Subject: New bit brace for our woodworking range

We sell hand tools to joiners, timber framers and boatbuilders. They still bore by hand where there is no power, or where a drill driver is too fast. We need a bit brace, a hand-cranked drill for wood, and expect to sell 4,000 a year.

It must take the bits our customers own. Those are square taper tangs, 4.8 to 6.4 mm across at the tip, 7.9 to 11.1 mm at the large end and up to 38 mm long, and round shanks from 3.2 to 12.7 mm. A stalled bit can need 18 N m, whichever shank it has, and the hand on the crank should not have to give more than 200 N for that. Users lean on the head with up to 400 N, by palm or chest, and the head must stand still while the crank turns. A stuck auger is pulled back with up to 300 N and must not stay in the hole.

Much of the work is between studs. The crank, grip included, must swing a full turn in a 260 mm gap. Against a wall it must work in short strokes, driving or withdrawing, with no more than 40 degrees lost before it bites. It must also lock solid for ordinary boring.

Please keep it under 1.3 kg, with a grip at least 60 mm long and a head at least 60 mm across. It will meet sawdust, damp sheds and gloves. The chuck must come apart for cleaning without tools.

This is a mid-priced trade tool. A general turning and milling shop will make it. There is no money for forging dies, and one fitter assembles it with bench tools.

The designer's answer:

**1. What the brief asks of the crank**

The throw, from spindle axis to grip, is bounded on both sides. 18 N m at 200 N needs at least 90 mm. A 260 mm gap with a 30 mm grip allows 115 mm at most. The trade's 10 inch sweep (254 mm) needs 282 mm even with a 28 mm grip, so it loses. I take the 8 inch sweep, a throw of 101.6 mm. The hand gives 18 / 0.1016 = 177 N, and the grip sweeps 233 mm.

Leaning is the harder load on the frame. 400 N along the axis bends the crank's outer leg with 400 x 0.1016 = 40.6 N m.

**2. One bent rod carries everything**

The bow is an 11 mm C45 rod with three bends. 40.6 N m on its 131 mm³ section modulus gives 311 MPa. The inside of an 18 mm bend raises that by about 1.3, to 400 MPa. If the head hand takes the whole sideways reaction, turning adds about 18 N m each of cross bending and twist at the rear bend, for about 460 MPa in all. Annealed C45 would yield, so the rod is hardened and tempered to 28 HRC after bending, with a yield near 650 MPa.

**3. Getting a grip on to a rod with bends**

A one-piece wooden grip cannot pass the bends, so the beech handle is two halves glued round the finished bow. It is 66 mm long and 30 mm thick at the middle. Its 13 mm bore clears the rod by about 0.7 mm at the closest, so the wood can shrink without binding. Brass bushes in its ends run on two steel collars. The collars do have to pass the front bend, so their bores flare both ways from a short land.

**4. A head that stands still**

- **Bearing:** Plain washers at 400 N would rub and pull at the palm on every turn. Fifteen 3 mm balls run between a hardened cup and washer instead. Each carries 27 N, a contact pressure of about 3,100 MPa, which needs tracks near 60 HRC.
- **Head:** It is rosewood, 68 mm across. The same shape in solid steel would weigh about 0.6 kg and break the mass limit.
- **Retention:** The wood is screwed to a steel quill that turns on the bow's 9.4 mm journal. A clip holds the quill with 0.2 mm of end play.

**5. Forward, reverse and locked from one ring**

A single rocking pawl could drive either way, but in its middle position neither end bites, so it cannot lock. Two pawls can. Both in is locked, and lifting either one leaves the other to drive.

- **Teeth:** They are V notches, so either flank can drive. The pawls meet the wheel 90 degrees apart and must both find a notch, so the tooth count is a multiple of four. Eight teeth lose 45 degrees. Twelve lose 30, plus about 2 of play.
- **Pawl load:** At the inner end of a flank, 18 N m / 6.6 mm = 2.7 kN. The flank pushes the pawl almost straight at its 3 mm pin. The pin is held on both sides of the pawl and sees 190 MPa in shear. Across the 9.4 mm slot it bends with about 2.7 kN x 9.4 mm / 8 = 3.2 N m, or 1,200 MPa, against about 2,000 MPa for steel of 60 HRC.
- **Selector:** A knurled cam ring presses one pawl's tail inward. The nose goes from 1.8 mm inside the wheel's rim to 0.7 mm clear of it. One coil spring between the tails serves both pawls.

**6. A chuck for tangs first**

A three-jaw chuck centres round shanks well but has no matching seats for a square tang. Two jaws with V grooves hold a tang by opposite corners and drive it positively.

- **Drive:** The jaws lie in a slot across the spindle, and the slot walls turn them.
- **Closing:** A shell on an M24 x 1.5 thread wedges them shut on a 20 degree cone. The lead angle is 1.2 degrees, so the shell stays tight.
- **Pull-back:** Lips at the jaws' tips close over the tang's shoulder.
- **Cleaning:** The shell screws right off by hand, and the jaws and their spring lift out together.

The price is that a round shank is held by friction alone. Hand-tight, that is too little, so before release the chuck must be changed to hold round shanks against a 300 N pull and, from the size the buyer sets, at 18 N m. It must still hold and drive the tangs, come apart without tools and keep the brace under 1.3 kg. The model doesn't have this change yet: it still shows the present chuck, which holds round shanks by friction alone.

**7. Joining bow and ratchet**

The bow's end slips into the cast housing with retaining compound. A 3 mm spring pin goes through collar, housing and rod. If the full 18 N m and the thrust's 19.6 N m both reached the pin hole, the net rod section would see about 380 MPa. The notch about doubles that at the hole's edge, past the rod's yield, so fatigue there must be worked out before release. If the life is too short, the rod must be thicker, with collars and housing bored to suit.

**Making it, at 4,000 a year**

- **Bow:** bent annealed, machined at both ends, hardened and plated. Nothing is bent after plating.
- **Housing:** cast in 42CrMo4, pawl slots included, with stock on the neck and front face, then bored and turned.
- **Spindle:** turned from 42CrMo4 bar bought at 30 HRC. Only the teeth are hardened further, and the journals are ground.
- **Shell:** turned in C45. Cone and thread are cut from the rear in one chucking, and the nose is hardened.
- **Jaws:** investment cast in 42CrMo4 and hardened. Every feature draws from a two-part die, so nothing is machined.
- **Pawls:** sintered steel, hardened. They have one profile through their thickness, and 8,000 a year share one pressing tool.
- **Cup and washers:** turned, hardened and ground.
- **Quill, collars, cam ring, screw ring and its screw, bushes:** turned from bar.
- **Springs:** coiled or bent from spring wire.
- **Head and handle:** turned wood, varnished or painted.
- **Finish:** nickel on the outer steel parts, against damp. The jaws are blackened.
- **Bought:** balls, E-clip, wood screws, dowel pins, spring pin, set screws.

**Assembly**

1. Thread collar, two bushes and collar over the bow's chuck end. Glue the handle halves round the bushes, then set the collars with shims and tighten their screws.
2. Press the stop pin into the housing. Fit washer, spindle, screw ring and screw.
3. Fit spring, pawls and pawl pins, then the cam ring in its middle position and its collar.
4. Slip the housing on the bow and drive the spring pin.
5. Hook the jaws on their spring, drop them into the slot and screw on the shell.
6. Fit cup, greased balls, washer, quill and clip, then screw on the head.
7. Oil, and try all three ring settings.

**Check against the brief**

| Target | Verdict |
|---|---|
| Full turn in 260 mm | met, 233 mm |
| 200 N at most for 18 N m | met, 177 N |
| 18 N m on square tangs | bow and pawl pins hold a single stall by the sums above; fatigue at the bow's pin hole is open; pawls, jaws and slot to be tested |
| 18 N m on round shanks | missed: a 12.7 mm shank slips at an estimated 1 to 2 N m with the shell hand-tight; the buyer must say from which size up 18 N m is needed, as it puts 2,800 MPa of shear in a 3.2 mm shank |
| 400 N on the head | met by calculation for a central push, about 460 MPa at the bow's rear bend with turning added, against a yield near 650; fatigue at its pin hole is open; off-centre leaning to be tested |
| Tang and shank sizes | met as drawn with the present chuck: an 11.1 mm tang is 15.7 mm across corners in a 16 mm mouth, and the V closes far enough for 3.2 mm; a 12.7 mm shank needs 6.15 of each jaw's 6.2 mm travel, so the castings must be gauged |
| 300 N pull-back | tangs to be tested, and one may slide up to 10 mm before the lips catch; missed on round shanks: held by friction alone, one may slip out at about 160 N (1 N m / 6.35 mm) and send the user backwards |
| 40 degrees lost | met, about 32 |
| Both directions and locked | met: each pawl blocks one way, and both together leave about 2 degrees of play each way |
| Head still while cranking | to be tested |
| Under 1.3 kg | met, about 1.1 kg with the present chuck |
| Grip and head, 60 mm each | met, 66 and 68 mm |
| Cleaning without tools | met with the present chuck |
| Damp, sawdust and gloves | to be tested, with ring and shell turned in gloves; nothing is sealed, and if grit jams the pawls their slots need covers |
| Mid price | not costed; parts, tooling and fitting must be priced before release |
| General shop, no forging dies, one fitter | nothing is forged; castings, sintered pawls, hardening and plating must be bought in if the shop lacks them; bench assembly to be tried |

Weak spots I accept:

- The quill runs steel on steel, and the head's balls are loose.
- The cam ring is soft where a pawl's tail presses with about 12 N.
- A pawl first touches a tooth at its corner.
- The sintered pawls need resin sealing before plating, a step the shop must add.
- A tang clamped before its tip is home can sit slightly crooked.

design.py (build123d, millimetres) builds the pieces and their assembly, and ends with product, the parts list, where each made piece names the folder of its shop programs. Its other words: bodies: what moves as one, the first standing still; joins: how the copies of a body hold; joints: a tree, each at 0 in the pose drawn; holds_by: the pair that keeps a setting, or hand, or load; lifted: off the floor for this move; flexible: thin and springy; stops: copies that meet at the end of a range; followers: pushed along until they touch; springs: their two ends; order: each copy with the way it comes from, and how far; show: about six seconds of the product at work; comes_out: pulls right out; along: threaded on before the wire is fixed; in_place: wound, tied or threaded where it sits; yearly: how many are made in a year; spec: the ratings, loads, sizes and flows of such a product.

FILE: design.py
"""Ratchet bit brace. In the brace's own frame Z runs along the spindle to the chuck, from the housing's rear face, and X to the handle."""
from math import asin, atan2, cos, degrees, hypot, pi, radians, sin, sqrt, tan

from build123d import *


PLAY, END_PLAY, EDGE = 0.05, 0.2, 0.4
KNURL_PITCH, KNURL_HELIX, KNURL_DEPTH, KNURL_ROOT = 1.8, 35, 0.35, 0.1  # diamond knurl
RIM_PITCH = 1  # straight knurl of the two thrust washers

# Bow
THROW, ROD_D, SLANT = 101.6, 11, 10
BEND_RADII = (18, 18, 25)
ARM_Z, CORNER_Z, SHOULDER_Z = 13, -102, -164
JOURNAL_D, QUILL_BORE, JOURNAL_L, BOW_X = 9.4, 9.5, 37, 38.8
CLIP_GROOVE_D, CLIP_D, CLIP_T, CLIP_GAP = 8, 16, 1, 7  # E-clip DIN 6799 8

# Centre handle
HANDLE_Z, HANDLE_L, HANDLE_D, HANDLE_END_D = -44.5, 66, 30, 25.5
SEAM = -40  # how the handle stands turned; it is two halves, glued together round the finished bow
HANDLE_BORE, BUSH_SEAT_D = 13, 18.3  # the wood clears the rod, and has room to shrink on the bushes' elastic glue
BUSH_D, BUSH_BORE, BUSH_L = 18, 16, 7
COLLAR_D, COLLAR_L, COLLAR_R = 22, 6, 1.5
COLLAR_BORE, COLLAR_LAND, COLLAR_FLARE_D, COLLAR_MOUTH_D = 11.5, 3.6, 14.2, 13  # flared both ways, to pass round the bow's bend
SPIGOT_L, SET_SCREW_D, SET_SCREW_L = 4, 3, 5
COLLAR_SHIFT = (COLLAR_BORE - ROD_D) / 2  # its set screw draws each collar against the rod

# Head and its ball bearing, measured from the bow's shoulder
HEAD_AT, HEAD_D, HEAD_RIM_R, HEAD_DOME_R = 23.5, 68, 12, 70
CUP_D, CUP_L, HEAD_WASHER_T, QUILL_D = 22, 8, 2, 21
RACE_D, RACE_Z, RACE_R, RACE_BORE = 18, 5.6, 1, 9.5
BALL_D, BALLS, BALL_CIRCLE, HUB_D, HUB_L = 3, 15, 14.8, 11.6, 2.5
FLANGE_D, FLANGE_T, QUILL_SPIGOT_D, QUILL_SPIGOT_L = 40, 2.5, 18, 10
SCREWS, SCREW_CIRCLE, SCREW_HOLE, WOOD_SCREW_D, WOOD_SCREW_L = 3, 32, 3.4, 3, 20
HEAD_BORE_L, PILOT_D, PILOT_L = 16, 2.1, 18
HEAD_WASHER_AT = RACE_Z + BALL_D
QUILL_AT = HEAD_WASHER_AT + HEAD_WASHER_T
CLIP_AT = HEAD_AT + QUILL_SPIGOT_L + END_PLAY

# Ratchet housing
BARREL_D, BARREL_L, BEVEL_W, BEVEL_H = 25, 32, 3, 2.3
ARM_L, ARM_R, CROTCH_R = 24.7, 8, 3
SEAT_D, OIL_D, OIL_Z = 16, 2, 20.5
PIVOT_X, PIVOT_Y, PIN_D, SLOT_W, SLOT_FROM = 21, 6.4, 3, 9.4, 2.7
SLOT_FLOOR, SLOT_TO, PAWL_PIN_L = 2.2, 34, 24
PIN_TIGHT = 0.02  # press fit for ISO 8734 pins
PIN_HOLE = PIN_D - PIN_TIGHT
SEAT_L, REAR_BORE, FRONT_BORE, FRONT_BORE_Z = 4.5, 12, 19, 8
NECK_D, NECK_PLAY, NECK_END, SOCKET_D, SOCKET_X = 17, 0.08, 53, ROD_D + PLAY, 38.5
STOP_X, STOP_D, STOP_L, STOP_PROUD = 36.3, 2.5, 8, 1.7
FRAME_PIN_X, FRAME_PIN_L, FRAME_PIN_LEAN = 49, 20, 45  # spring pin ISO 8752, in a through hole
FRAME_PIN_WALL, FRAME_PIN_SLOT = 0.6, 0.36
SPRING_X, SPRING_HOLE = 29, 5
SPRING_D, SPRING_WIRE, SPRING_FREE, SPRING_COILS = 4.5, 0.6, 17.5, 10

# Cam ring and the collar that keeps it on
RING_X, RING_D, RING_L = 24.8, 28.5, 21
RING_GRIP_L, RING_COVE_L, RING_TAIL_D, RING_KNURL = 14.7, 3.5, 22.5, (1.3, 13.9)
CAP_X, CAP_D, CAP_END, CAP_END_D = 46, 20.5, 56.5, 14
POCKET_D, POCKET_L, CAM_R, CAM_OFFSET, CAM_BLEND = 25.5, 9.5, 14.4, 4, 4.5
DETENT_R, DETENT_OFFSET = 26, 16.1  # the cam's flattened middle, on which a pawl's tail settles with both edges
STOP_RECESS_L, STOP_BLEND, RING_TURN = 13.3, 2.5, 90  # each way from the locked middle

# Ratchet teeth: V notches, so that either flank can drive
TEETH, WHEEL_D, TEETH_END = 12, 18.8, 18
NOTCH_APEX, NOTCH_ANGLE, NOTCH_R = 6.65, 80, 1.3
MESH, BACKLASH = 45, 0.25  # the pawls meet the wheel this many degrees each side of the arm

# Pawls, measured from the pivot
PAWL_W, BACK_END = 9, 1.5
PAWL_HOLE, BOSS_R, BOSS_HALF, BELLY_L = 3.1, 3.7, 2.4, 8
TAIL_Y, LUG_X, LUG_Y, LUG_R = 3, 10, 3.3, 2
SEAT_Y, SEAT_SLOPE, SEAT_HALF = 0.6, 6, 3.8  # the spring's seat
LIFTED_Y = sqrt(DETENT_R**2 - (PAWL_W / 2) ** 2) - DETENT_OFFSET  # top of the tail that lies under the cam
PAWL_LIFT = degrees(atan2(LUG_Y, LUG_X) - asin((LIFTED_Y - LUG_R - PIVOT_Y) / hypot(LUG_X, LUG_Y)))

# Spindle, its washer and its screw
WASHER_D, WASHER_T, SHANK_D = 25, 3, 23
SCREW_RING_D, SCREW_RECESS_D, SCREW_HEAD_D = 15.2, 12.5, 12
SCREW_SLOT_W, SCREW_SLOT_DEPTH, SCREW_SLOT_R, SCREW_TURN = 1.2, 1.5, 10, -48
SCREW_D, SCREW_L, SCREW_HEAD_L = 6, 11, 2.8  # M6
SCREW_RING_HOLE, SCREW_TAP_L, SCREW_DRILL_L = 6.6, 12, 15
THREAD_D, PITCH, THREAD_Z, SPINDLE_END = 24, 1.5, 52, 109  # M24 x 1.5
RELIEF_D, RELIEF_L, RELIEF_R, PRONG_TAPER_L = 21.7, 4, 0.5, 4.5
JAW_SLOT_W, JAW_SLOT_R, FLOOR_Z, FLOOR_R = 6.5, 0.5, 86.2, 40  # the hollow floor slides the jaws' heels inward
SLIT_W, SLIT_DEPTH, SLIT_R = 1, 9.5, 50  # for the jaw spring
BIT_BORE, BIT_POINT_Z = 14.5, 84.7
TANG_SOCKET_X, TANG_SOCKET_Z, TANG_SOCKET_D, TANG_SOCKET_ANGLE = 0.45, 78.8, 10, 60  # centres the tip of a tang, 4.8 to 6.4 square
SPINDLE_Z, WHEEL_Z, SHANK_Z = SEAT_L - END_PLAY, FRONT_BORE_Z + END_PLAY, BARREL_L + WASHER_T

# Chuck shell, measured from its rear face
SHELL_Z, SHELL_D, WAIST_D, FLARE_FROM, FLARE_TO = 43.5, 34, 27, 35, 49
NOSE_FROM, NOSE_TO, NOSE_D = 62, 70.5, 29
SHELL_KNURLS = ((WAIST_D, 6, 19), (SHELL_D, 50.5, 61.3))
SHELL_L, TIP_D, MOUTH_D, MOUTH_L, CONE = 75.5, 20, 16, 2, 20  # the mouth passes a 7/16 inch square tang
SKIRT_D, SKIRT_L, NUT_END = 24.5, 8.5, 42  # with a bit in the jaws, the thread hoops the root of the spindle's prongs
CHAMBER_D, CHAMBER_FROM = 30, 49.5

# Jaws: they float, and take round shanks of 3.2 to 12.7 and square taper tangs to 11.1 across and 38 long
JAW_W, JAW_TRAVEL, HEEL_Y, HEEL_R = JAW_SLOT_W - 0.3, 6.2, 3.2, 3  # the flanks run as cast
JAW_TAIL_R, JAW_TAIL_L, HUMP_R, HUMP_FROM, JAW_TIP_R = 4.8, 16, 8.7, 26, 3.3
JAW_ROCK, CROWN_L, CROWN_R = 4, 1.5, 20  # the nose falls away, so that the cone bears between heel and lip
VEE_W, VEE_R, VEE_HEEL, VEE_DEPTH = 5.4, 0.3, 1.6, 3.3  # the V deepens along the tang's taper
LIP_Z, LIP_VEE = 37.5, 1.9  # the lips close over the tang's shoulder
SERRATIONS, SERRATION_DEPTH = (1.5, 3, 4.5, 38.7, 40), 0.5  # where a round shank lies
BAR_D, BAR_Y, BAR_Z = 2.4, 5.9, 23  # the spring hooks round this bar
WIRE_GROOVE_W, WIRE_FLOOR_Y, WINDOW_FROM, WINDOW_TO = 2, 3.7, 19.5, 27
WIRE_D, WIRE_BASE_Y, WIRE_BASE_Z, WIRE_HOOK, WIRE_TIP_L = 0.8, 10.3, -7, 110, 1.2
WIRE_SPREAD = 18  # free, each leg of the spring stands so many degrees further out
WIRE_BEND_R = (BAR_D + WIRE_D) / 2
HEEL_RISE = [FLOOR_R - HEEL_R - sqrt((FLOOR_R - HEEL_R) ** 2 - y**2) for y in (HEEL_Y, HEEL_Y + JAW_TRAVEL)]  # shut and open
JAW_Z, JAW_CLIMB = FLOOR_Z + HEEL_RISE[0], HEEL_RISE[1] - HEEL_RISE[0]
JAW_SLOPE = degrees(atan2(JAW_CLIMB, JAW_TRAVEL))
HUMP_Z = SHELL_Z + SHELL_L - MOUTH_L - (HUMP_R - MOUTH_D / 2) / tan(radians(CONE)) - JAW_Z
CROWN_Y, CROWN_Z = HUMP_R - CROWN_L * sin(radians(CONE)), HUMP_Z + CROWN_L * cos(radians(CONE))
JAW_L = CROWN_Z + (CROWN_Y - JAW_TIP_R) / tan(radians(CONE + JAW_ROCK))
SHELL_OPEN = 360 * (JAW_TRAVEL / tan(radians(CONE)) + JAW_CLIMB) / PITCH  # degrees from shut to fully open
SHELL_OFF = 360 * (SPINDLE_END - SHELL_Z - SKIRT_L + 1) / PITCH  # and until it leaves its thread

TILT, ROLL, HEIGHT = 3.2, 5.5, 22.87

BASE = (Align.CENTER, Align.CENTER, Align.MIN)
TOP = (Align.CENTER, Align.CENTER, Align.MAX)


def outline(*corners):
    """A face through corners (x, y); a third number rounds that corner."""
    with BuildSketch() as sketch:
        Polygon(*[c[:2] for c in corners], align=None)
        for x, y, radius in (c for c in corners if len(c) == 3):
            fillet(sketch.vertices().sort_by_distance((x, y, 0))[0], radius)
    return sketch.sketch


def step(start, length, angle):
    return start[0] + length * cos(radians(angle)), start[1] + length * sin(radians(angle))


def diamond_knurl(part, d, start, end):
    """Sinks a band of the part to the knurl's root, and stands rows of diamonds on it."""
    count, root = round(pi * d / KNURL_PITCH), d / 2 - KNURL_DEPTH
    rows = round(2 * (end - start) * tan(radians(KNURL_HELIX)) / KNURL_PITCH)
    wide, long = pi * root / count, (end - start) / rows
    fill = 1 - KNURL_ROOT / wide
    with BuildPart() as diamond:
        for radius, size in ((root - 0.03, fill), (d / 2 - 0.02, fill - KNURL_DEPTH / wide)):
            with BuildSketch(Plane.YZ.offset(radius)):
                Polygon((-wide * size, 0), (0, -long * size), (wide * size, 0), (0, long * size))
        loft(ruled=True)
    with BuildPart() as knurled:
        add(part)
        with BuildSketch(Plane.XY.offset(start)):
            Circle(d)
            Circle(root, mode=Mode.SUBTRACT)
        extrude(amount=end - start, mode=Mode.SUBTRACT)
        with Locations([Pos(0, 0, start + row * long) * Rot(0, 0, row * 180 / count) for row in range(rows + 1)]), PolarLocations(0, count, 90 / count):
            add(diamond.part)
    return knurled.part


def knurled_rim(d):
    """A washer's outline with a straight knurl."""
    teeth = round(pi * d / RIM_PITCH)
    return outline(*[step((0, 0), d / 2 - KNURL_DEPTH * (n % 2), n * 180 / teeth) for n in range(2 * teeth)])


def across(x):
    """The plane across the bow's chuck arm at x, facing the handle."""
    return Plane((x, 0, ARM_Z), x_dir=(0, 1, 0), z_dir=(1, 0, 0))


def wire_path():
    """The jaw spring's corners: each leg passes inside its jaw's bar, and hooks outward round it."""
    base, dy, dz = (WIRE_BASE_Y, WIRE_BASE_Z), BAR_Y - WIRE_BASE_Y, BAR_Z - WIRE_BASE_Z
    heading = degrees(atan2(dz, dy) + asin(WIRE_BEND_R / hypot(dy, dz)))
    tangent = WIRE_BEND_R * tan(radians(WIRE_HOOK / 2))
    hook = step(base, sqrt(dy**2 + dz**2 - WIRE_BEND_R**2) + tangent, heading)
    leg = [base, hook, step(hook, tangent + WIRE_TIP_L, heading - WIRE_HOOK)]
    return [(-y, z) for y, z in leg[::-1]] + leg


BOW_PATH = [(BOW_X, ARM_Z), (THROW, ARM_Z), (THROW, CORNER_Z), (0, CORNER_Z - THROW * tan(radians(SLANT))), (0, SHOULDER_Z)]
FRAME_PIN_PLANE = Plane((FRAME_PIN_X, 0, ARM_Z), x_dir=(1, 0, 0), z_dir=(0, *step((0, 0), 1, -FRAME_PIN_LEAN)))


def make_bow():
    with BuildPart() as bow:
        with BuildLine(Plane.XZ):
            FilletPolyline(BOW_PATH, radius=BEND_RADII)
        with BuildSketch(across(BOW_X)):
            Circle(ROD_D / 2)
        sweep()
        with Locations((0, 0, SHOULDER_Z)):
            Cylinder(JOURNAL_D / 2, JOURNAL_L, align=TOP)
        chamfer([bow.edges().group_by(Axis.Z)[0][0], bow.edges().filter_by(GeomType.CIRCLE).sort_by_distance(across(BOW_X).origin)[0]], EDGE)
        with BuildSketch(Plane.XY.offset(SHOULDER_Z - CLIP_AT)):
            Circle(ROD_D / 2)
            Circle(CLIP_GROOVE_D / 2, mode=Mode.SUBTRACT)
        extrude(amount=-CLIP_T - PLAY, mode=Mode.SUBTRACT)
        with Locations(FRAME_PIN_PLANE):
            Cylinder(PIN_D / 2, CAP_D, mode=Mode.SUBTRACT)
    return bow.part


def make_handle():
    end = HANDLE_L / 2
    with BuildPart() as handle:
        with BuildSketch(Plane.XZ) as half:
            with BuildLine():
                ThreePointArc((HANDLE_END_D / 2, -end), (HANDLE_D / 2, 0), (HANDLE_END_D / 2, end))
                Polyline((HANDLE_END_D / 2, end), (HANDLE_BORE / 2, end), (HANDLE_BORE / 2, -end), (HANDLE_END_D / 2, -end))
            make_face()
            fillet(half.vertices().group_by(Axis.X)[-1], 1)
        revolve(axis=Axis.Z, revolution_arc=180)
        with Locations((0, 0, end - BUSH_L / 2), (0, 0, BUSH_L / 2 - end)):
            Cylinder(BUSH_SEAT_D / 2, BUSH_L, mode=Mode.SUBTRACT)
    return handle.part


def make_handle_bush():
    with BuildPart() as bush:  # it stands proud of the wood and takes the end thrust
        Cylinder(BUSH_D / 2, BUSH_L + END_PLAY, align=BASE)
        Hole(BUSH_BORE / 2)
        chamfer(bush.edges().group_by(Axis.Z)[-1].sort_by(SortBy.LENGTH)[0], EDGE)  # clears the root of the collar's spigot
    return bush.part


def collar_blank():
    spigot, bore, land = BUSH_BORE / 2 - PLAY, COLLAR_BORE / 2, (COLLAR_L - COLLAR_LAND) / 2
    with BuildPart() as blank:
        with BuildSketch(Plane.XZ):
            add(outline((COLLAR_FLARE_D / 2, -SPIGOT_L), (spigot - EDGE, -SPIGOT_L), (spigot, EDGE - SPIGOT_L), (spigot, 0), (COLLAR_D / 2, 0),
                        (COLLAR_D / 2, COLLAR_L, COLLAR_R), (COLLAR_MOUTH_D / 2, COLLAR_L), (bore, COLLAR_L - land), (bore, land)))
        revolve(axis=Axis.Z)
    return blank.part


def make_handle_collar():
    with BuildPart() as collar:
        add(collar_blank())
        with Locations(Plane.ZX), Locations((COLLAR_L / 2, 0)):
            Cylinder(SET_SCREW_D / 2, COLLAR_D, align=BASE, mode=Mode.SUBTRACT)
    return collar.part


def make_ball_cup():
    with BuildPart() as cup:
        Cylinder(CUP_D / 2, CUP_L, align=BASE)
        fillet(cup.edges().group_by(Axis.Z)[0], 1)
        with Locations((0, 0, CUP_L)):
            CounterBoreHole(RACE_BORE / 2, RACE_D / 2, CUP_L - RACE_Z)
        fillet(cup.edges().filter_by_position(Axis.Z, RACE_Z - 0.1, RACE_Z + 0.1).sort_by(SortBy.LENGTH)[-1], RACE_R)
    return cup.part


def make_head_washer():
    with BuildPart() as washer:
        extrude(knurled_rim(QUILL_D), HEAD_WASHER_T)
        Cylinder(HUB_D / 2, HUB_L, align=TOP)  # keeps the balls off the journal
        Hole(RACE_BORE / 2)
    return washer.part


def make_quill():
    front, bore, spigot = QUILL_AT - HEAD_AT, QUILL_BORE / 2, (QUILL_SPIGOT_D - 2 * PLAY) / 2
    with BuildPart() as quill:
        with BuildSketch(Plane.XZ):
            add(outline((bore, front), (QUILL_D / 2, front), (QUILL_D / 2, -FLANGE_T, 2), (FLANGE_D / 2, -FLANGE_T, 0.8), (FLANGE_D / 2, 0),
                        (spigot, 0), (spigot, QUILL_SPIGOT_L, 0.5), (bore, QUILL_SPIGOT_L)))
        revolve(axis=Axis.Z)
        with Locations(Plane.XY.offset(-FLANGE_T).reverse()), PolarLocations(SCREW_CIRCLE / 2, SCREWS, 180):
            CounterSinkHole(SCREW_HOLE / 2, WOOD_SCREW_D, counter_sink_angle=90)
    return quill.part


def make_head():
    flat = HEAD_D / 2 - HEAD_RIM_R
    dome = degrees(asin(flat / (HEAD_DOME_R - HEAD_RIM_R)))
    with BuildPart() as head:
        with BuildSketch(Plane.XZ):
            with BuildLine():
                under = Line((0, 0), (flat, 0))
                rim = JernArc(under @ 1, under % 1, HEAD_RIM_R, 180 - dome)
                top = JernArc(rim @ 1, rim % 1, HEAD_DOME_R, dome)
                Line(top @ 1, (0, 0))
            make_face()
        revolve(axis=Axis.Z)
        Cylinder(QUILL_SPIGOT_D / 2, HEAD_BORE_L, align=BASE, mode=Mode.SUBTRACT)
        with PolarLocations(SCREW_CIRCLE / 2, SCREWS, 180):
            Cylinder(PILOT_D / 2, PILOT_L, align=BASE, mode=Mode.SUBTRACT)
    return head.part


def pawl_slots():
    with BuildPart() as slots:
        with Locations([((SLOT_FROM + SLOT_TO) / 2, side * (SLOT_FLOOR + BARREL_D / 2), ARM_Z) for side in (1, -1)]):
            Box(SLOT_TO - SLOT_FROM, BARREL_D, SLOT_W)
        fillet(slots.edges(), 0.6)
    return slots.part


def housing_body(stock=0):
    """The housing's outside; the casting has stock on the barrel's front and on the neck."""
    r = BARREL_D / 2
    with BuildPart() as body:
        with BuildSketch(Plane.YZ):
            add(outline((-r, 0), (r, 0), (r, ARM_Z + r, ARM_R), (-r, ARM_Z + r, ARM_R)))
        extrude(amount=ARM_L + stock)
        Cylinder(r, BARREL_L + stock, align=BASE)
        fillet([e for e in body.edges() if e.geom_type != GeomType.LINE and ARM_Z < e.center().Z < BARREL_L - 1 and e.center().X < r + 1], CROTCH_R)
        rear = body.faces().sort_by(Axis.Z)[0]
        chamfer(rear.edges().sort_by(Axis.X)[:-1], BEVEL_W, BEVEL_H, reference=rear)
        with Locations(across(ARM_L)):
            Cylinder((NECK_D - NECK_PLAY) / 2 + stock, NECK_END - ARM_L + stock, align=BASE)
        add(pawl_slots(), mode=Mode.SUBTRACT)
    return body.part


def make_housing():
    with BuildPart() as housing:
        add(housing_body())
        with Locations(Plane.XY.reverse()):
            CounterBoreHole(REAR_BORE / 2, SEAT_D / 2, SEAT_L)
            with Locations((PIVOT_X, PIVOT_Y), (PIVOT_X, -PIVOT_Y)):
                Hole(PIN_HOLE / 2)
        with Locations((0, 0, FRONT_BORE_Z)):
            Cylinder(FRONT_BORE / 2, BARREL_L, align=BASE, mode=Mode.SUBTRACT)
        with Locations(across(SOCKET_X)):
            Cylinder(SOCKET_D / 2, NECK_END, align=BASE, mode=Mode.SUBTRACT)
        with Locations(Plane.XZ), Locations((SPRING_X, ARM_Z)):
            Hole(SPRING_HOLE / 2)
        with Locations(FRAME_PIN_PLANE):
            Cylinder(PIN_D / 2, CAP_D, mode=Mode.SUBTRACT)
        with Locations(Plane.XZ), Locations((0, OIL_Z)):
            Cylinder(OIL_D / 2, BARREL_D, align=BASE, mode=Mode.SUBTRACT)
        with Locations((STOP_X, 0, ARM_Z - NECK_D / 2 - STOP_PROUD)):
            Cylinder((STOP_D - PIN_TIGHT) / 2, STOP_L, align=BASE, mode=Mode.SUBTRACT)
    return housing.part


def make_pawl():
    low, high = MESH - NOTCH_ANGLE / 2, MESH + NOTCH_ANGLE / 2  # the notch's flanks
    nose = step(step((-PIVOT_X, -PIVOT_Y), NOTCH_APEX, MESH), BACKLASH, low)
    back = BARREL_D / 2 - PIVOT_Y
    seat = (SPRING_X - PIVOT_X, SEAT_Y)
    end, lug = LUG_X + LUG_R, LUG_Y + LUG_R
    with BuildPart() as pawl:
        with BuildSketch():
            add(outline(
                (*nose, NOTCH_R), (*step(nose, BELLY_L, low), 3), (-BOSS_HALF, -BOSS_R, 3), (BOSS_HALF, -BOSS_R, 3),  # nose and boss
                (*step(seat, -SEAT_HALF, SEAT_SLOPE), 1), (end, SEAT_Y + (end - seat[0]) * tan(radians(SEAT_SLOPE)), 0.5),  # spring seat
                (end, lug, LUG_R), (LUG_X - 0.7, lug, 1.5), (LUG_X - 3.5, TAIL_Y, 1.5), (BACK_END + 1, TAIL_Y, 1),  # the lug that the cam presses
                (BACK_END, back, 0.5), (*step(nose, (back - nose[1]) / sin(radians(high)), high), 0.5)))  # back, flush with the housing
            Circle(PAWL_HOLE / 2, mode=Mode.SUBTRACT)
        extrude(amount=PAWL_W / 2, both=True)
    return pawl.part


def spring_end(lift):
    """How far from the arm's axis the spring meets a pawl that is lifted by so many degrees."""
    x, y = step(step((PIVOT_X, PIVOT_Y), SPRING_X - PIVOT_X, -lift), SEAT_Y, 90 - lift)
    slope = tan(radians(SEAT_SLOPE - lift))
    return y + (SPRING_X - x) * slope - abs(slope) * SPRING_D / 2


SPRING_L = spring_end(0) + spring_end(PAWL_LIFT)

def make_pawl_spring():
    with BuildPart() as spring:
        Cylinder(SPRING_D / 2, SPRING_L, align=BASE)
        Hole(SPRING_D / 2 - SPRING_WIRE)
    return spring.part


def cam_pocket():
    """The eccentric side presses one pawl's tail in; past its high point the ring drops into its setting."""
    with BuildSketch() as pocket:
        Circle(POCKET_D / 2 - CAM_BLEND)
        for radius, centre in ((CAM_R, CAM_OFFSET), (DETENT_R, DETENT_OFFSET)):
            with Locations((centre, 0)):
                Circle(radius - CAM_BLEND, mode=Mode.INTERSECT)
        offset(amount=CAM_BLEND)
    return pocket.sketch

def stop_recess():
    """Half a turn of room for the stop pin."""
    with BuildSketch() as recess:
        Circle(POCKET_D / 2 - STOP_BLEND)
        with Locations((STOP_BLEND - STOP_D / 2, 0)):
            Rectangle(POCKET_D, 2 * POCKET_D, align=(Align.MIN, Align.CENTER), mode=Mode.INTERSECT)
        offset(amount=STOP_BLEND)
    return recess.sketch


def ring_blank():
    with BuildPart() as blank:
        with BuildSketch(Plane.XZ):
            add(outline((NECK_D / 2, 0), (RING_D / 2, 0, 0.5), (RING_D / 2, RING_GRIP_L, 0.5), (RING_TAIL_D / 2, RING_GRIP_L + RING_COVE_L, 4),
                        (RING_TAIL_D / 2, RING_L, 0.8), (NECK_D / 2, RING_L)))
        revolve(axis=Axis.Z)
    return blank.part


def make_cam_ring():
    with BuildPart() as ring:
        add(ring_blank())
        extrude(cam_pocket(), POCKET_L, mode=Mode.SUBTRACT)
        extrude(stop_recess(), STOP_RECESS_L, mode=Mode.SUBTRACT)
    return diamond_knurl(ring.part, RING_D, *RING_KNURL)


def make_ring_collar():
    length, seat, bore = CAP_END - CAP_X, NECK_END - CAP_X + END_PLAY, ROD_D / 2 + 2 * PLAY
    with BuildPart() as collar:
        with BuildSketch(Plane.XZ):
            add(outline((NECK_D / 2, 0), (CAP_D / 2, 0), (CAP_D / 2, seat, 4), (CAP_END_D / 2, length, 1), (bore, length), (bore, seat), (NECK_D / 2, seat)))
        revolve(axis=Axis.Z)
        with Locations(Plane.YZ), Locations((0, FRAME_PIN_X - CAP_X)):
            Hole(PIN_D / 2)
    return collar.part


def notch():
    apex = (NOTCH_APEX, 0)
    return outline((*apex, NOTCH_R), step(apex, 5, -NOTCH_ANGLE / 2), step(apex, 5, NOTCH_ANGLE / 2))


def spindle_blank(stock=0):
    """As turned; the journals are ground from their stock."""
    rear, front, thread, relief = (REAR_BORE - PLAY) / 2 + stock, (FRONT_BORE - PLAY) / 2 + stock, THREAD_D / 2, RELIEF_D / 2
    lead = thread - relief
    with BuildPart() as blank:
        with BuildSketch(Plane.XZ):
            add(outline((0, SPINDLE_Z), (rear - stock - EDGE, SPINDLE_Z), (rear, SPINDLE_Z + EDGE + stock), (rear, WHEEL_Z), (WHEEL_D / 2, WHEEL_Z), (WHEEL_D / 2, TEETH_END),
                        (front, TEETH_END + 1), (front, SHANK_Z), (SHANK_D / 2, SHANK_Z), (SHANK_D / 2, THREAD_Z - RELIEF_L), (relief, THREAD_Z - RELIEF_L, RELIEF_R),
                        (relief, THREAD_Z), (thread, THREAD_Z + lead), (thread, SPINDLE_END - PRONG_TAPER_L), (thread - PRONG_TAPER_L * tan(radians(CONE)), SPINDLE_END),
                        (BIT_BORE / 2, SPINDLE_END), (BIT_BORE / 2, BIT_POINT_Z + BIT_BORE / 2 * tan(radians(20))), (0, BIT_POINT_Z)))
        revolve(axis=Axis.Z)
    return blank.part


def saw_cut(width, floor, radius, corner=0):
    """What a circular saw takes out of the spindle's end."""
    with BuildPart() as cut:
        with Locations(Plane.YZ), Locations((0, floor + radius)):
            Cylinder(radius, width)
        if corner:
            fillet(cut.edges().filter_by(GeomType.CIRCLE), corner)
    return cut.part


def make_spindle():
    with BuildPart() as spindle:
        add(spindle_blank())
        with BuildSketch():
            with PolarLocations(0, TEETH, MESH):
                add(notch())
        extrude(amount=TEETH_END, mode=Mode.SUBTRACT)
        with Locations((0, 0, SPINDLE_Z)):
            Cylinder(SCREW_D / 2, SCREW_TAP_L, align=BASE, mode=Mode.SUBTRACT)
            Cylinder((SCREW_D - 1) / 2, SCREW_DRILL_L, align=BASE, mode=Mode.SUBTRACT)
        add([saw_cut(JAW_SLOT_W, FLOOR_Z, FLOOR_R, JAW_SLOT_R), saw_cut(SLIT_W, FLOOR_Z - SLIT_DEPTH, SLIT_R)], mode=Mode.SUBTRACT)
        with Locations([(side * TANG_SOCKET_X, 0, TANG_SOCKET_Z) for side in (1, -1)]):  # a little oval, since two of a tang's corners sink into the slit
            Cone(0, TANG_SOCKET_D / 2, TANG_SOCKET_D / 2 / tan(radians(TANG_SOCKET_ANGLE / 2)), align=BASE, mode=Mode.SUBTRACT)
    return spindle.part


def make_spindle_washer():
    with BuildPart() as washer:
        extrude(knurled_rim(WASHER_D), WASHER_T)
        Hole(FRONT_BORE / 2 + 2 * PLAY)
    return washer.part


def make_screw_ring():
    with BuildPart() as ring:
        Cylinder(SCREW_RING_D / 2, SPINDLE_Z, align=BASE)
        chamfer(ring.edges().group_by(Axis.Z)[0], EDGE)
        with Locations(Plane.XY.reverse()):
            CounterBoreHole(SCREW_RING_HOLE / 2, SCREW_RECESS_D / 2, SCREW_HEAD_L)
    return ring.part


def make_spindle_screw():
    with BuildPart() as screw:
        Cylinder(SCREW_HEAD_D / 2, SCREW_HEAD_L, align=BASE)
        chamfer(screw.edges().group_by(Axis.Z)[0], EDGE)
        Cylinder(SCREW_D / 2, SCREW_HEAD_L + SCREW_L, align=BASE)
        chamfer(screw.edges().group_by(Axis.Z)[-1], 0.7)
        with Locations(Plane.XZ), Locations((0, SCREW_SLOT_DEPTH - SCREW_SLOT_R)):  # the saw is plunged, so the slot runs out inside the rim
            Cylinder(SCREW_SLOT_R, SCREW_SLOT_W, mode=Mode.SUBTRACT)
    return screw.part


def shell_blank():
    waist, full, mouth, chamber = WAIST_D / 2, SHELL_D / 2, MOUTH_D / 2, CHAMBER_D / 2
    throat = SHELL_L - MOUTH_L
    with BuildPart() as shell:
        with BuildSketch(Plane.XZ):
            add(outline((SKIRT_D / 2, 0), (waist, 0, 0.5), (waist, FLARE_FROM, 60), (full, FLARE_TO, 10), (full, NOSE_FROM), (NOSE_D / 2, NOSE_TO, 3),
                        (TIP_D / 2, SHELL_L, 2), (mouth, SHELL_L), (mouth, throat), (chamber, throat - (chamber - mouth) / tan(radians(CONE))), (chamber, CHAMBER_FROM),
                        (SKIRT_D / 2, NUT_END), (THREAD_D / 2, NUT_END), (THREAD_D / 2, SKIRT_L), (SKIRT_D / 2, SKIRT_L - (SKIRT_D - THREAD_D) / 2)))
        revolve(axis=Axis.Z)
    return shell.part


def make_shell():
    shell = shell_blank()
    for band in SHELL_KNURLS:
        shell = diamond_knurl(shell, *band)
    return shell


def jaw_hollow():
    """The gripping side: a serrated V that deepens from the heel, and steps up to the lip."""
    half = VEE_W / 2
    vee = outline((0, 0, VEE_R), (-half, -half), (-JAW_W, -half), (-JAW_W, -JAW_W), (JAW_W, -JAW_W), (JAW_W, -half), (half, -half))
    with BuildPart() as hollow:
        with BuildSketch(), Locations((0, VEE_HEEL)):
            add(vee)
        extrude(amount=hypot(LIP_Z, VEE_DEPTH - VEE_HEEL), dir=(0, VEE_DEPTH - VEE_HEEL, LIP_Z))
        with BuildSketch(Plane.XY.offset(LIP_Z)), Locations((0, LIP_VEE)):
            add(vee)
        extrude(amount=JAW_L - LIP_Z)
        with BuildSketch(Plane.YZ), Locations([(0, z) for z in SERRATIONS]):
            RegularPolygon(SERRATION_DEPTH, 4)
        extrude(amount=JAW_W, both=True)
    return hollow.part


def wire_way():
    """A groove along the jaw's back, and a window right through, which the bar bridges."""
    with BuildPart() as groove:
        with BuildSketch(Plane.YZ):
            add(outline((WIRE_FLOOR_Y, -1), (HUMP_R + 1, -1), (HUMP_R + 1, WINDOW_TO), (0, WINDOW_TO), (0, WINDOW_FROM), (WIRE_FLOOR_Y, WINDOW_FROM, 0.5)))
            with Locations((BAR_Y, BAR_Z)):
                Circle(BAR_D / 2, mode=Mode.SUBTRACT)
        extrude(amount=WIRE_GROOVE_W / 2, both=True)
        fillet(groove.edges().filter_by(Axis.X, reverse=True), 0.5)
    return groove.part


def make_jaw():
    side = HEEL_Y + HEEL_R
    with BuildPart() as jaw:
        with BuildSketch(Plane.XZ):
            add(outline((0, 0), (JAW_TAIL_R, 0), (JAW_TAIL_R, JAW_TAIL_L, 20), (HUMP_R, HUMP_FROM), (HUMP_R, HUMP_Z), (CROWN_Y, CROWN_Z, CROWN_R), (JAW_TIP_R, JAW_L), (0, JAW_L)))
        revolve(axis=Axis.Z, revolution_arc=180)
        with BuildSketch(Plane.YZ):  # the rounded heel
            add(outline((0, 0), (side, 0, HEEL_R), (side, JAW_TAIL_L / 2), (2 * HUMP_R, JAW_L), (0, JAW_L)))
        extrude(amount=HUMP_R, both=True, mode=Mode.INTERSECT)
        with BuildSketch(Plane.XZ):  # the heel's edges clear the slot's corners
            RectangleRounded(JAW_W, 2 * JAW_L, 1.5 * JAW_SLOT_R, align=(Align.CENTER, Align.MIN))
        extrude(amount=2 * HUMP_R, both=True, mode=Mode.INTERSECT)
        add([jaw_hollow(), wire_way()], mode=Mode.SUBTRACT)
    return jaw.part


def make_jaw_spring():
    with BuildPart() as spring:
        with BuildLine(Plane.YZ):
            path = FilletPolyline(wire_path(), radius=WIRE_BEND_R)
        start = path.wire()
        with BuildSketch(Plane(start @ 0, z_dir=start % 0)):
            Circle(WIRE_D / 2)
        sweep()
    return spring.part


def make_pin(d, length):
    with BuildPart() as pin:
        Cylinder(d / 2, length, align=BASE)
        chamfer(pin.edges().filter_by(GeomType.CIRCLE), d / 10)
    return pin.part


def make_frame_pin():
    with BuildPart() as pin:
        Cylinder(PIN_D / 2, FRAME_PIN_L, align=TOP)
        chamfer(pin.edges().filter_by(GeomType.CIRCLE), FRAME_PIN_WALL / 2)
        Hole(PIN_D / 2 - FRAME_PIN_WALL)
        Box(FRAME_PIN_SLOT, PIN_D, FRAME_PIN_L, align=(Align.CENTER, Align.MAX, Align.MAX), mode=Mode.SUBTRACT)
    return pin.part


def make_set_screw():
    with BuildPart() as screw:
        Cylinder(SET_SCREW_D / 2, SET_SCREW_L, align=TOP)
        chamfer(screw.edges().group_by(Axis.Z)[0], EDGE)
        with BuildSketch():
            RegularPolygon(SET_SCREW_D / 4, 6, major_radius=False)
        extrude(amount=-2, mode=Mode.SUBTRACT)
    return screw.part


def make_ball():
    with BuildPart() as ball:
        Sphere(BALL_D / 2)
    return ball.part


def make_clip():
    with BuildPart() as clip:
        Cylinder(CLIP_D / 2, CLIP_T, align=BASE)
        Hole(CLIP_GROOVE_D / 2)
        Box(CLIP_D, CLIP_GAP, CLIP_T, align=(Align.MIN, Align.CENTER, Align.MIN), mode=Mode.SUBTRACT)
    return clip.part


def make_wood_screw():
    r = WOOD_SCREW_D / 2
    with BuildPart() as screw:
        with BuildSketch(Plane.XZ):
            add(outline((0, 0), (2 * r, 0), (r, -r), (r, 2.4 * r - WOOD_SCREW_L), (0.1, -WOOD_SCREW_L), (0, -WOOD_SCREW_L)))
        revolve(axis=Axis.Z)
    return screw.part


BRACE = Pos(0, 0, HEIGHT) * Rot(-TILT, 0, 0) * Rot(0, ROLL, 0) * Rot(-90, 0, 0)
HEAD_END = BRACE * Pos(0, 0, SHOULDER_Z) * Rot(180, 0, 0)
HANDLE_ENDS = [BRACE * Pos(THROW, COLLAR_SHIFT, HANDLE_Z) * Rot(0, turn, 0) for turn in (0, 180)]
COLLARS = [end * Pos(0, 0, HANDLE_L / 2 + 2 * END_PLAY) for end in HANDLE_ENDS]
PAWLS = [BRACE * Pos(0, 0, ARM_Z) * Rot(turn, 0, 0) * Pos(PIVOT_X, PIVOT_Y) * Rot(0, 0, -lift) for turn, lift in ((180, PAWL_LIFT), (0, 0))]
JAWS = [BRACE * Pos(0, 0, JAW_Z) * Rot(0, 0, turn) for turn in (0, 180)]

if __name__ == "__main__":
    handle, bush, collar, pawl, jaw = make_handle(), make_handle_bush(), make_handle_collar(), make_pawl(), make_jaw()
    ball, wood_screw, set_screw, pawl_pin = make_ball(), make_wood_screw(), make_set_screw(), make_pin(PIN_D, PAWL_PIN_L)
    assembly = Compound(children=[
        BRACE * make_bow(),  # Bow-1
        *[HANDLE_ENDS[0] * Rot(0, 0, SEAM + turn) * handle for turn in (0, 180)],  # Handle
        *[end * Pos(0, 0, HANDLE_L / 2 - BUSH_L) * bush for end in HANDLE_ENDS],  # Handle bush
        *[place * collar for place in COLLARS],  # Handle collar
        *[place * Pos(0, ROD_D / 2 - COLLAR_SHIFT + SET_SCREW_L, COLLAR_L / 2) * Rot(-90, 0, 0) * set_screw for place in COLLARS],  # Collar screw
        HEAD_END * make_ball_cup(),  # Ball cup-1
        *[HEAD_END * Pos(0, 0, RACE_Z + BALL_D / 2) * place * ball for place in PolarLocations(BALL_CIRCLE / 2, BALLS)],  # Ball
        HEAD_END * Pos(0, 0, HEAD_WASHER_AT) * make_head_washer(),  # Head washer-1
        HEAD_END * Pos(0, 0, HEAD_AT) * make_quill(),  # Quill-1
        HEAD_END * Pos(0, 0, CLIP_AT) * make_clip(),  # Head clip-1
        HEAD_END * Pos(0, 0, HEAD_AT) * make_head(),  # Head-1
        *[HEAD_END * Pos(0, 0, HEAD_AT - FLANGE_T) * place * Rot(180, 0, 0) * wood_screw for place in PolarLocations(SCREW_CIRCLE / 2, SCREWS, 180)],  # Head screw
        BRACE * make_housing(),  # Housing-1
        *[place * pawl for place in PAWLS],  # Pawl
        *[BRACE * Pos(PIVOT_X, side * PIVOT_Y) * pawl_pin for side in (-1, 1)],  # Pawl pin
        BRACE * Pos(SPRING_X, spring_end(0), ARM_Z) * Rot(90, 0, 0) * make_pawl_spring(),  # Pawl spring-1
        BRACE * Pos(STOP_X, 0, ARM_Z - NECK_D / 2 - STOP_PROUD) * make_pin(STOP_D, STOP_L),  # Stop pin-1
        BRACE * across(RING_X).location * make_cam_ring(),  # Cam ring-1
        BRACE * across(CAP_X).location * Rot(0, 0, -FRAME_PIN_LEAN) * make_ring_collar(),  # Ring collar-1
        BRACE * FRAME_PIN_PLANE.offset(FRAME_PIN_L / 2).location * make_frame_pin(),  # Frame pin-1
        BRACE * make_spindle(),  # Spindle-1
        BRACE * Pos(0, 0, BARREL_L) * make_spindle_washer(),  # Spindle washer-1
        BRACE * make_screw_ring(),  # Screw ring-1
        BRACE * Rot(0, 0, SCREW_TURN) * make_spindle_screw(),  # Spindle screw-1
        *[place * jaw for place in JAWS],  # Jaw
        JAWS[0] * make_jaw_spring(),  # Jaw spring-1
        BRACE * Pos(0, 0, SHELL_Z) * make_shell(),  # Shell-1
    ])


def at(x, y, z, frame=BRACE):
    return list((frame * Pos(x, y, z)).position)


def way(x, y, z):
    return [a - b for a, b in zip(at(x, y, z), at(0, 0, 0))]


def made(name, material, finish, **more):
    return {name: {"folder": name.lower().replace(" ", "_"), "material": material, "finish": finish, **more}}


def dowel(d, length):
    grams = round(0.00785 * pi * d**2 / 4 * length, 1)
    return {"bought": f"hardened dowel pin {d} m6 x {length}, steel, ISO 8734", "material": "hardened steel, 60 HRC", "finish": "ground steel", "grams": grams}


def thread(male, d, pitch, start, end):
    return {"male": male, "d": d, "pitch": pitch, "from": [0, 0, start], "to": [0, 0, end]}


def put(copies, direction=None, travel=None):
    return {"put": copies.split(", ")} | ({"from": direction, "travel": travel} if direction else {})


FORWARD, BACKWARD, OUTWARD, INWARD, UP, DOWN = way(0, 0, 1), way(0, 0, -1), way(1, 0, 0), way(-1, 0, 0), way(0, -1, 0), way(0, 1, 0)
FREE_CUTTING, CASE_STEEL, CHROME_MOLY, NICKEL = "free-cutting steel 11SMnPb30", "case-hardening steel 16MnCr5", "alloy steel 42CrMo4", "nickel"

product = {
    "name": "Ratchet bit brace",
    "yearly": 4000,
    "pieces": {
        **made("Bow", "steel C45", NICKEL),
        **made("Handle", "beech", "#161416 paint"),
        **made("Handle bush", "brass C360", "brass"),
        **made("Handle collar", "mild steel S235", NICKEL),
        **made("Ball cup", CASE_STEEL, NICKEL),
        **made("Head washer", "bearing steel 100Cr6", NICKEL),
        **made("Quill", FREE_CUTTING, NICKEL),
        **made("Head", "rosewood", "rosewood"),
        **made("Housing", CHROME_MOLY, NICKEL),
        **made("Pawl", "sintered steel", NICKEL),  # its pores are sealed with resin before plating
        **made("Pawl spring", "spring steel", "steel"),
        **made("Cam ring", FREE_CUTTING, NICKEL),
        **made("Ring collar", FREE_CUTTING, NICKEL),
        # The spindle's bar is bought hardened and tempered to 30 HRC; only its teeth are hardened further.
        **made("Spindle", CHROME_MOLY, NICKEL, threads=[thread(True, THREAD_D, PITCH, THREAD_Z, SPINDLE_END), thread(False, SCREW_D, 1, SPINDLE_Z, SPINDLE_Z + SCREW_TAP_L)]),
        **made("Spindle washer", "steel C45", NICKEL),
        **made("Screw ring", FREE_CUTTING, NICKEL),
        **made("Spindle screw", FREE_CUTTING, NICKEL, threads=[thread(True, SCREW_D, 1, SCREW_HEAD_L, SCREW_HEAD_L + SCREW_L)]),
        **made("Jaw", CHROME_MOLY, "blackened steel"),
        **made("Jaw spring", "spring steel", "steel", flexible=True),
        **made("Shell", "steel C45", NICKEL, threads=[thread(False, THREAD_D, PITCH, SKIRT_L, NUT_END)]),
        "Ball": {"bought": "BALL 3"},
        "Head clip": {"bought": "DIN6799 8"},
        "Head screw": {"bought": "WOOD 3x20"},
        "Pawl pin": dowel(PIN_D, PAWL_PIN_L),
        "Stop pin": dowel(STOP_D, STOP_L),
        "Frame pin": {"bought": "slotted spring pin ISO 8752 3 x 20, heavy duty, 6.32 kN", "material": "spring steel", "finish": "oiled spring steel", "grams": 0.7, "flexible": True},
        "Collar screw": {"bought": "ISO4026 M3x5"},
    },
    "bodies": {
        "head": ["Head-1", "Quill-1", "Head washer-1", "Head screw-1", "Head screw-2", "Head screw-3"],
        "frame": ["Bow-1", "Handle collar-1", "Handle collar-2", "Collar screw-1", "Collar screw-2", "Ball cup-1", "Head clip-1", "Housing-1", "Pawl pin-1", "Pawl pin-2",
                  "Pawl spring-1", "Stop pin-1", "Ring collar-1", "Frame pin-1", *[f"Ball-{n + 1}" for n in range(BALLS)]],  # the cup is loose on its journal and the balls roll at half its speed
        "handle": ["Handle-1", "Handle-2", "Handle bush-1", "Handle bush-2"],
        "ring": ["Cam ring-1"],
        "upper pawl": ["Pawl-1"],
        "lower pawl": ["Pawl-2"],
        "spindle": ["Spindle-1", "Screw ring-1", "Spindle screw-1", "Jaw spring-1"],  # the spring only lies in its slit, and comes out with the jaws
        "washer": ["Spindle washer-1"],
        "shell": ["Shell-1"],
        "lower jaw": ["Jaw-1"],
        "upper jaw": ["Jaw-2"],
    },

    "joins": [
        ["Handle-1", "Handle-2", "glue"], *[[f"Handle bush-{bush}", f"Handle-{half}", "glue"] for bush in (1, 2) for half in (1, 2)],
        ["Stop pin-1", "Housing-1", "press"], ["Pawl pin-1", "Housing-1", "press"], ["Pawl pin-2", "Housing-1", "press"],
        ["Bow-1", "Housing-1", "glue"],  # a slip fit with retaining compound, which sets after the frame pin has drawn the holes into line
        *[["Frame pin-1", copy, "press"] for copy in ("Ring collar-1", "Housing-1", "Bow-1")],
        ["Spindle screw-1", "Spindle-1", "glue"],  # thread-locking compound, since the ratchet rubs its ring both ways
        ["Head clip-1", "Bow-1", "snap"],
    ],

    "joints": [
        {"name": "crank", "type": "hinge", "on": "head", "moves": "frame", "at": at(0, 0, QUILL_AT, HEAD_END), "axis": FORWARD, "lifted": True, "holds_by": "hand"},
        {"name": "handle", "type": "hinge", "on": "frame", "moves": "handle", "at": at(THROW, COLLAR_SHIFT, HANDLE_Z), "axis": FORWARD},
        # Free one way only, as the ring is set; in the ring's middle it is locked
        {"name": "ratchet", "type": "hinge", "on": "frame", "moves": "spindle", "at": at(0, 0, ARM_Z), "axis": FORWARD},
        {"name": "washer", "type": "hinge", "on": "spindle", "moves": "washer", "at": at(0, 0, BARREL_L), "axis": FORWARD},
        {"name": "selector", "type": "hinge", "on": "frame", "moves": "ring", "at": at(RING_X, 0, ARM_Z), "axis": INWARD, "range": [0, 2 * RING_TURN], "holds_by": ["Cam ring-1", "Pawl-1"]},  # a detent, not a lock: this pawl's sprung tail holds it at 0, the other's at the far end, and both in the middle
        {"name": "upper pawl", "type": "hinge", "on": "frame", "moves": "upper pawl", "at": at(PIVOT_X, -PIVOT_Y, ARM_Z), "axis": FORWARD, "range": [-PAWL_LIFT, 5]},
        {"name": "lower pawl", "type": "hinge", "on": "frame", "moves": "lower pawl", "at": at(PIVOT_X, PIVOT_Y, ARM_Z), "axis": BACKWARD, "range": [0, PAWL_LIFT + 5]},
        {"name": "chuck", "type": "screw", "on": "spindle", "moves": "shell", "at": at(0, 0, THREAD_Z), "axis": FORWARD, "pitch": PITCH, "range": [0, SHELL_OFF], "comes_out": True, "lifted": True},
        # The jaws also rock a few degrees, to lie along a tang, and their heels climb the floor on an arc
        *[{"name": name, "type": "slide", "on": "spindle", "moves": name, "at": at(0, 0, JAW_Z), "axis": way(0, *step((0, 0), 1, slope)), "range": [0, hypot(JAW_TRAVEL, JAW_CLIMB)]}
          for name, slope in (("lower jaw", JAW_SLOPE), ("upper jaw", 180 - JAW_SLOPE))],
    ],
    "stops": [{"joint": "selector", "at": turn, "between": ["Cam ring-1", "Stop pin-1"]} for turn in (0, 2 * RING_TURN)],
    "followers": [
        {"joint": "upper pawl", "between": ["Pawl-1", "Cam ring-1", "Spindle-1"], "toward": -1},
        {"joint": "lower pawl", "between": ["Pawl-2", "Spindle-1", "Cam ring-1"], "toward": -1},
        {"joint": "lower jaw", "between": ["Jaw-1", "Shell-1"], "toward": 1},
        {"joint": "upper jaw", "between": ["Jaw-2", "Shell-1"], "toward": 1},
    ],
    "springs": [
        {"copy": "Pawl spring-1", "from": ["lower pawl", at(SPRING_X, spring_end(0), ARM_Z)], "to": ["upper pawl", at(SPRING_X, -spring_end(PAWL_LIFT), ARM_Z)]},
        {"copy": "Jaw spring-1", "from": ["lower jaw", at(0, *wire_path()[-1], JAWS[0])], "to": ["upper jaw", at(0, *wire_path()[-1], JAWS[1])]},
    ],
    "order": [
        put("Bow-1"),
        *[{"put": [copy], "along": "Bow-1"} for copy in ("Handle collar-2", "Handle bush-2", "Handle bush-1", "Handle collar-1")],  # over the bow's chuck end
        *[put(copy, way(*step((0, 0), 1, SEAM + turn), 0), 25) for copy, turn in (("Handle-1", 90), ("Handle-2", -90))],
        put("Collar screw-1, Collar screw-2", DOWN, 10),
        {"group": "ratchet", "steps": [
            put("Housing-1"), put("Stop pin-1", BACKWARD, 15),
            put("Spindle washer-1", FORWARD, 10), put("Spindle-1", FORWARD, 40), put("Screw ring-1", BACKWARD, 10), put("Spindle screw-1", BACKWARD, 20),
            put("Pawl spring-1", UP, 25), put("Pawl-1", UP, 20), put("Pawl-2", DOWN, 20),
            put("Pawl pin-1, Pawl pin-2", BACKWARD, 30), put("Cam ring-1", OUTWARD, 35), put("Ring collar-1", OUTWARD, 15)]},
        put("@ratchet", INWARD, 25),
        put("Frame pin-1", way(*FRAME_PIN_PLANE.z_dir), 25),
        {"group": "jaws", "steps": [put("Jaw-1"), put("Jaw-2", UP, 10), {"put": ["Jaw spring-1"], "in_place": "threaded"}]},  # each hook goes through a window
        put("@jaws", FORWARD, 40),
        put("Shell-1", FORWARD, 90),
        put("Ball cup-1", BACKWARD, 40),
        *[put(f"Ball-{n + 1}", BACKWARD, 35) for n in range(BALLS)],
        put("Head washer-1", BACKWARD, 35), put("Quill-1", BACKWARD, 30), put("Head clip-1", INWARD, 20), put("Head-1", BACKWARD, 20),
        put("Head screw-1, Head screw-2, Head screw-3", FORWARD, 25),
    ],
    "show": [
        {"move": {"chuck": SHELL_OPEN / 3}, "seconds": 1}, {"move": {"chuck": 0}, "seconds": 1},
        {"move": {"crank": 720, "handle": -720}, "seconds": 2, "steady": True},
        {"move": {"crank": 630, "handle": -630, "ratchet": 90}, "seconds": 0.6}, {"move": {"crank": 720, "handle": -720}, "seconds": 0.6},
        {"move": {"selector": 2 * RING_TURN}, "seconds": 0.8},
    ],
    "spec": {"loads": [{"on": "Head-1", "newtons": 400, "way": FORWARD}, {"joint": "ratchet", "newton_metres": 18}], "grams": 1100},
}
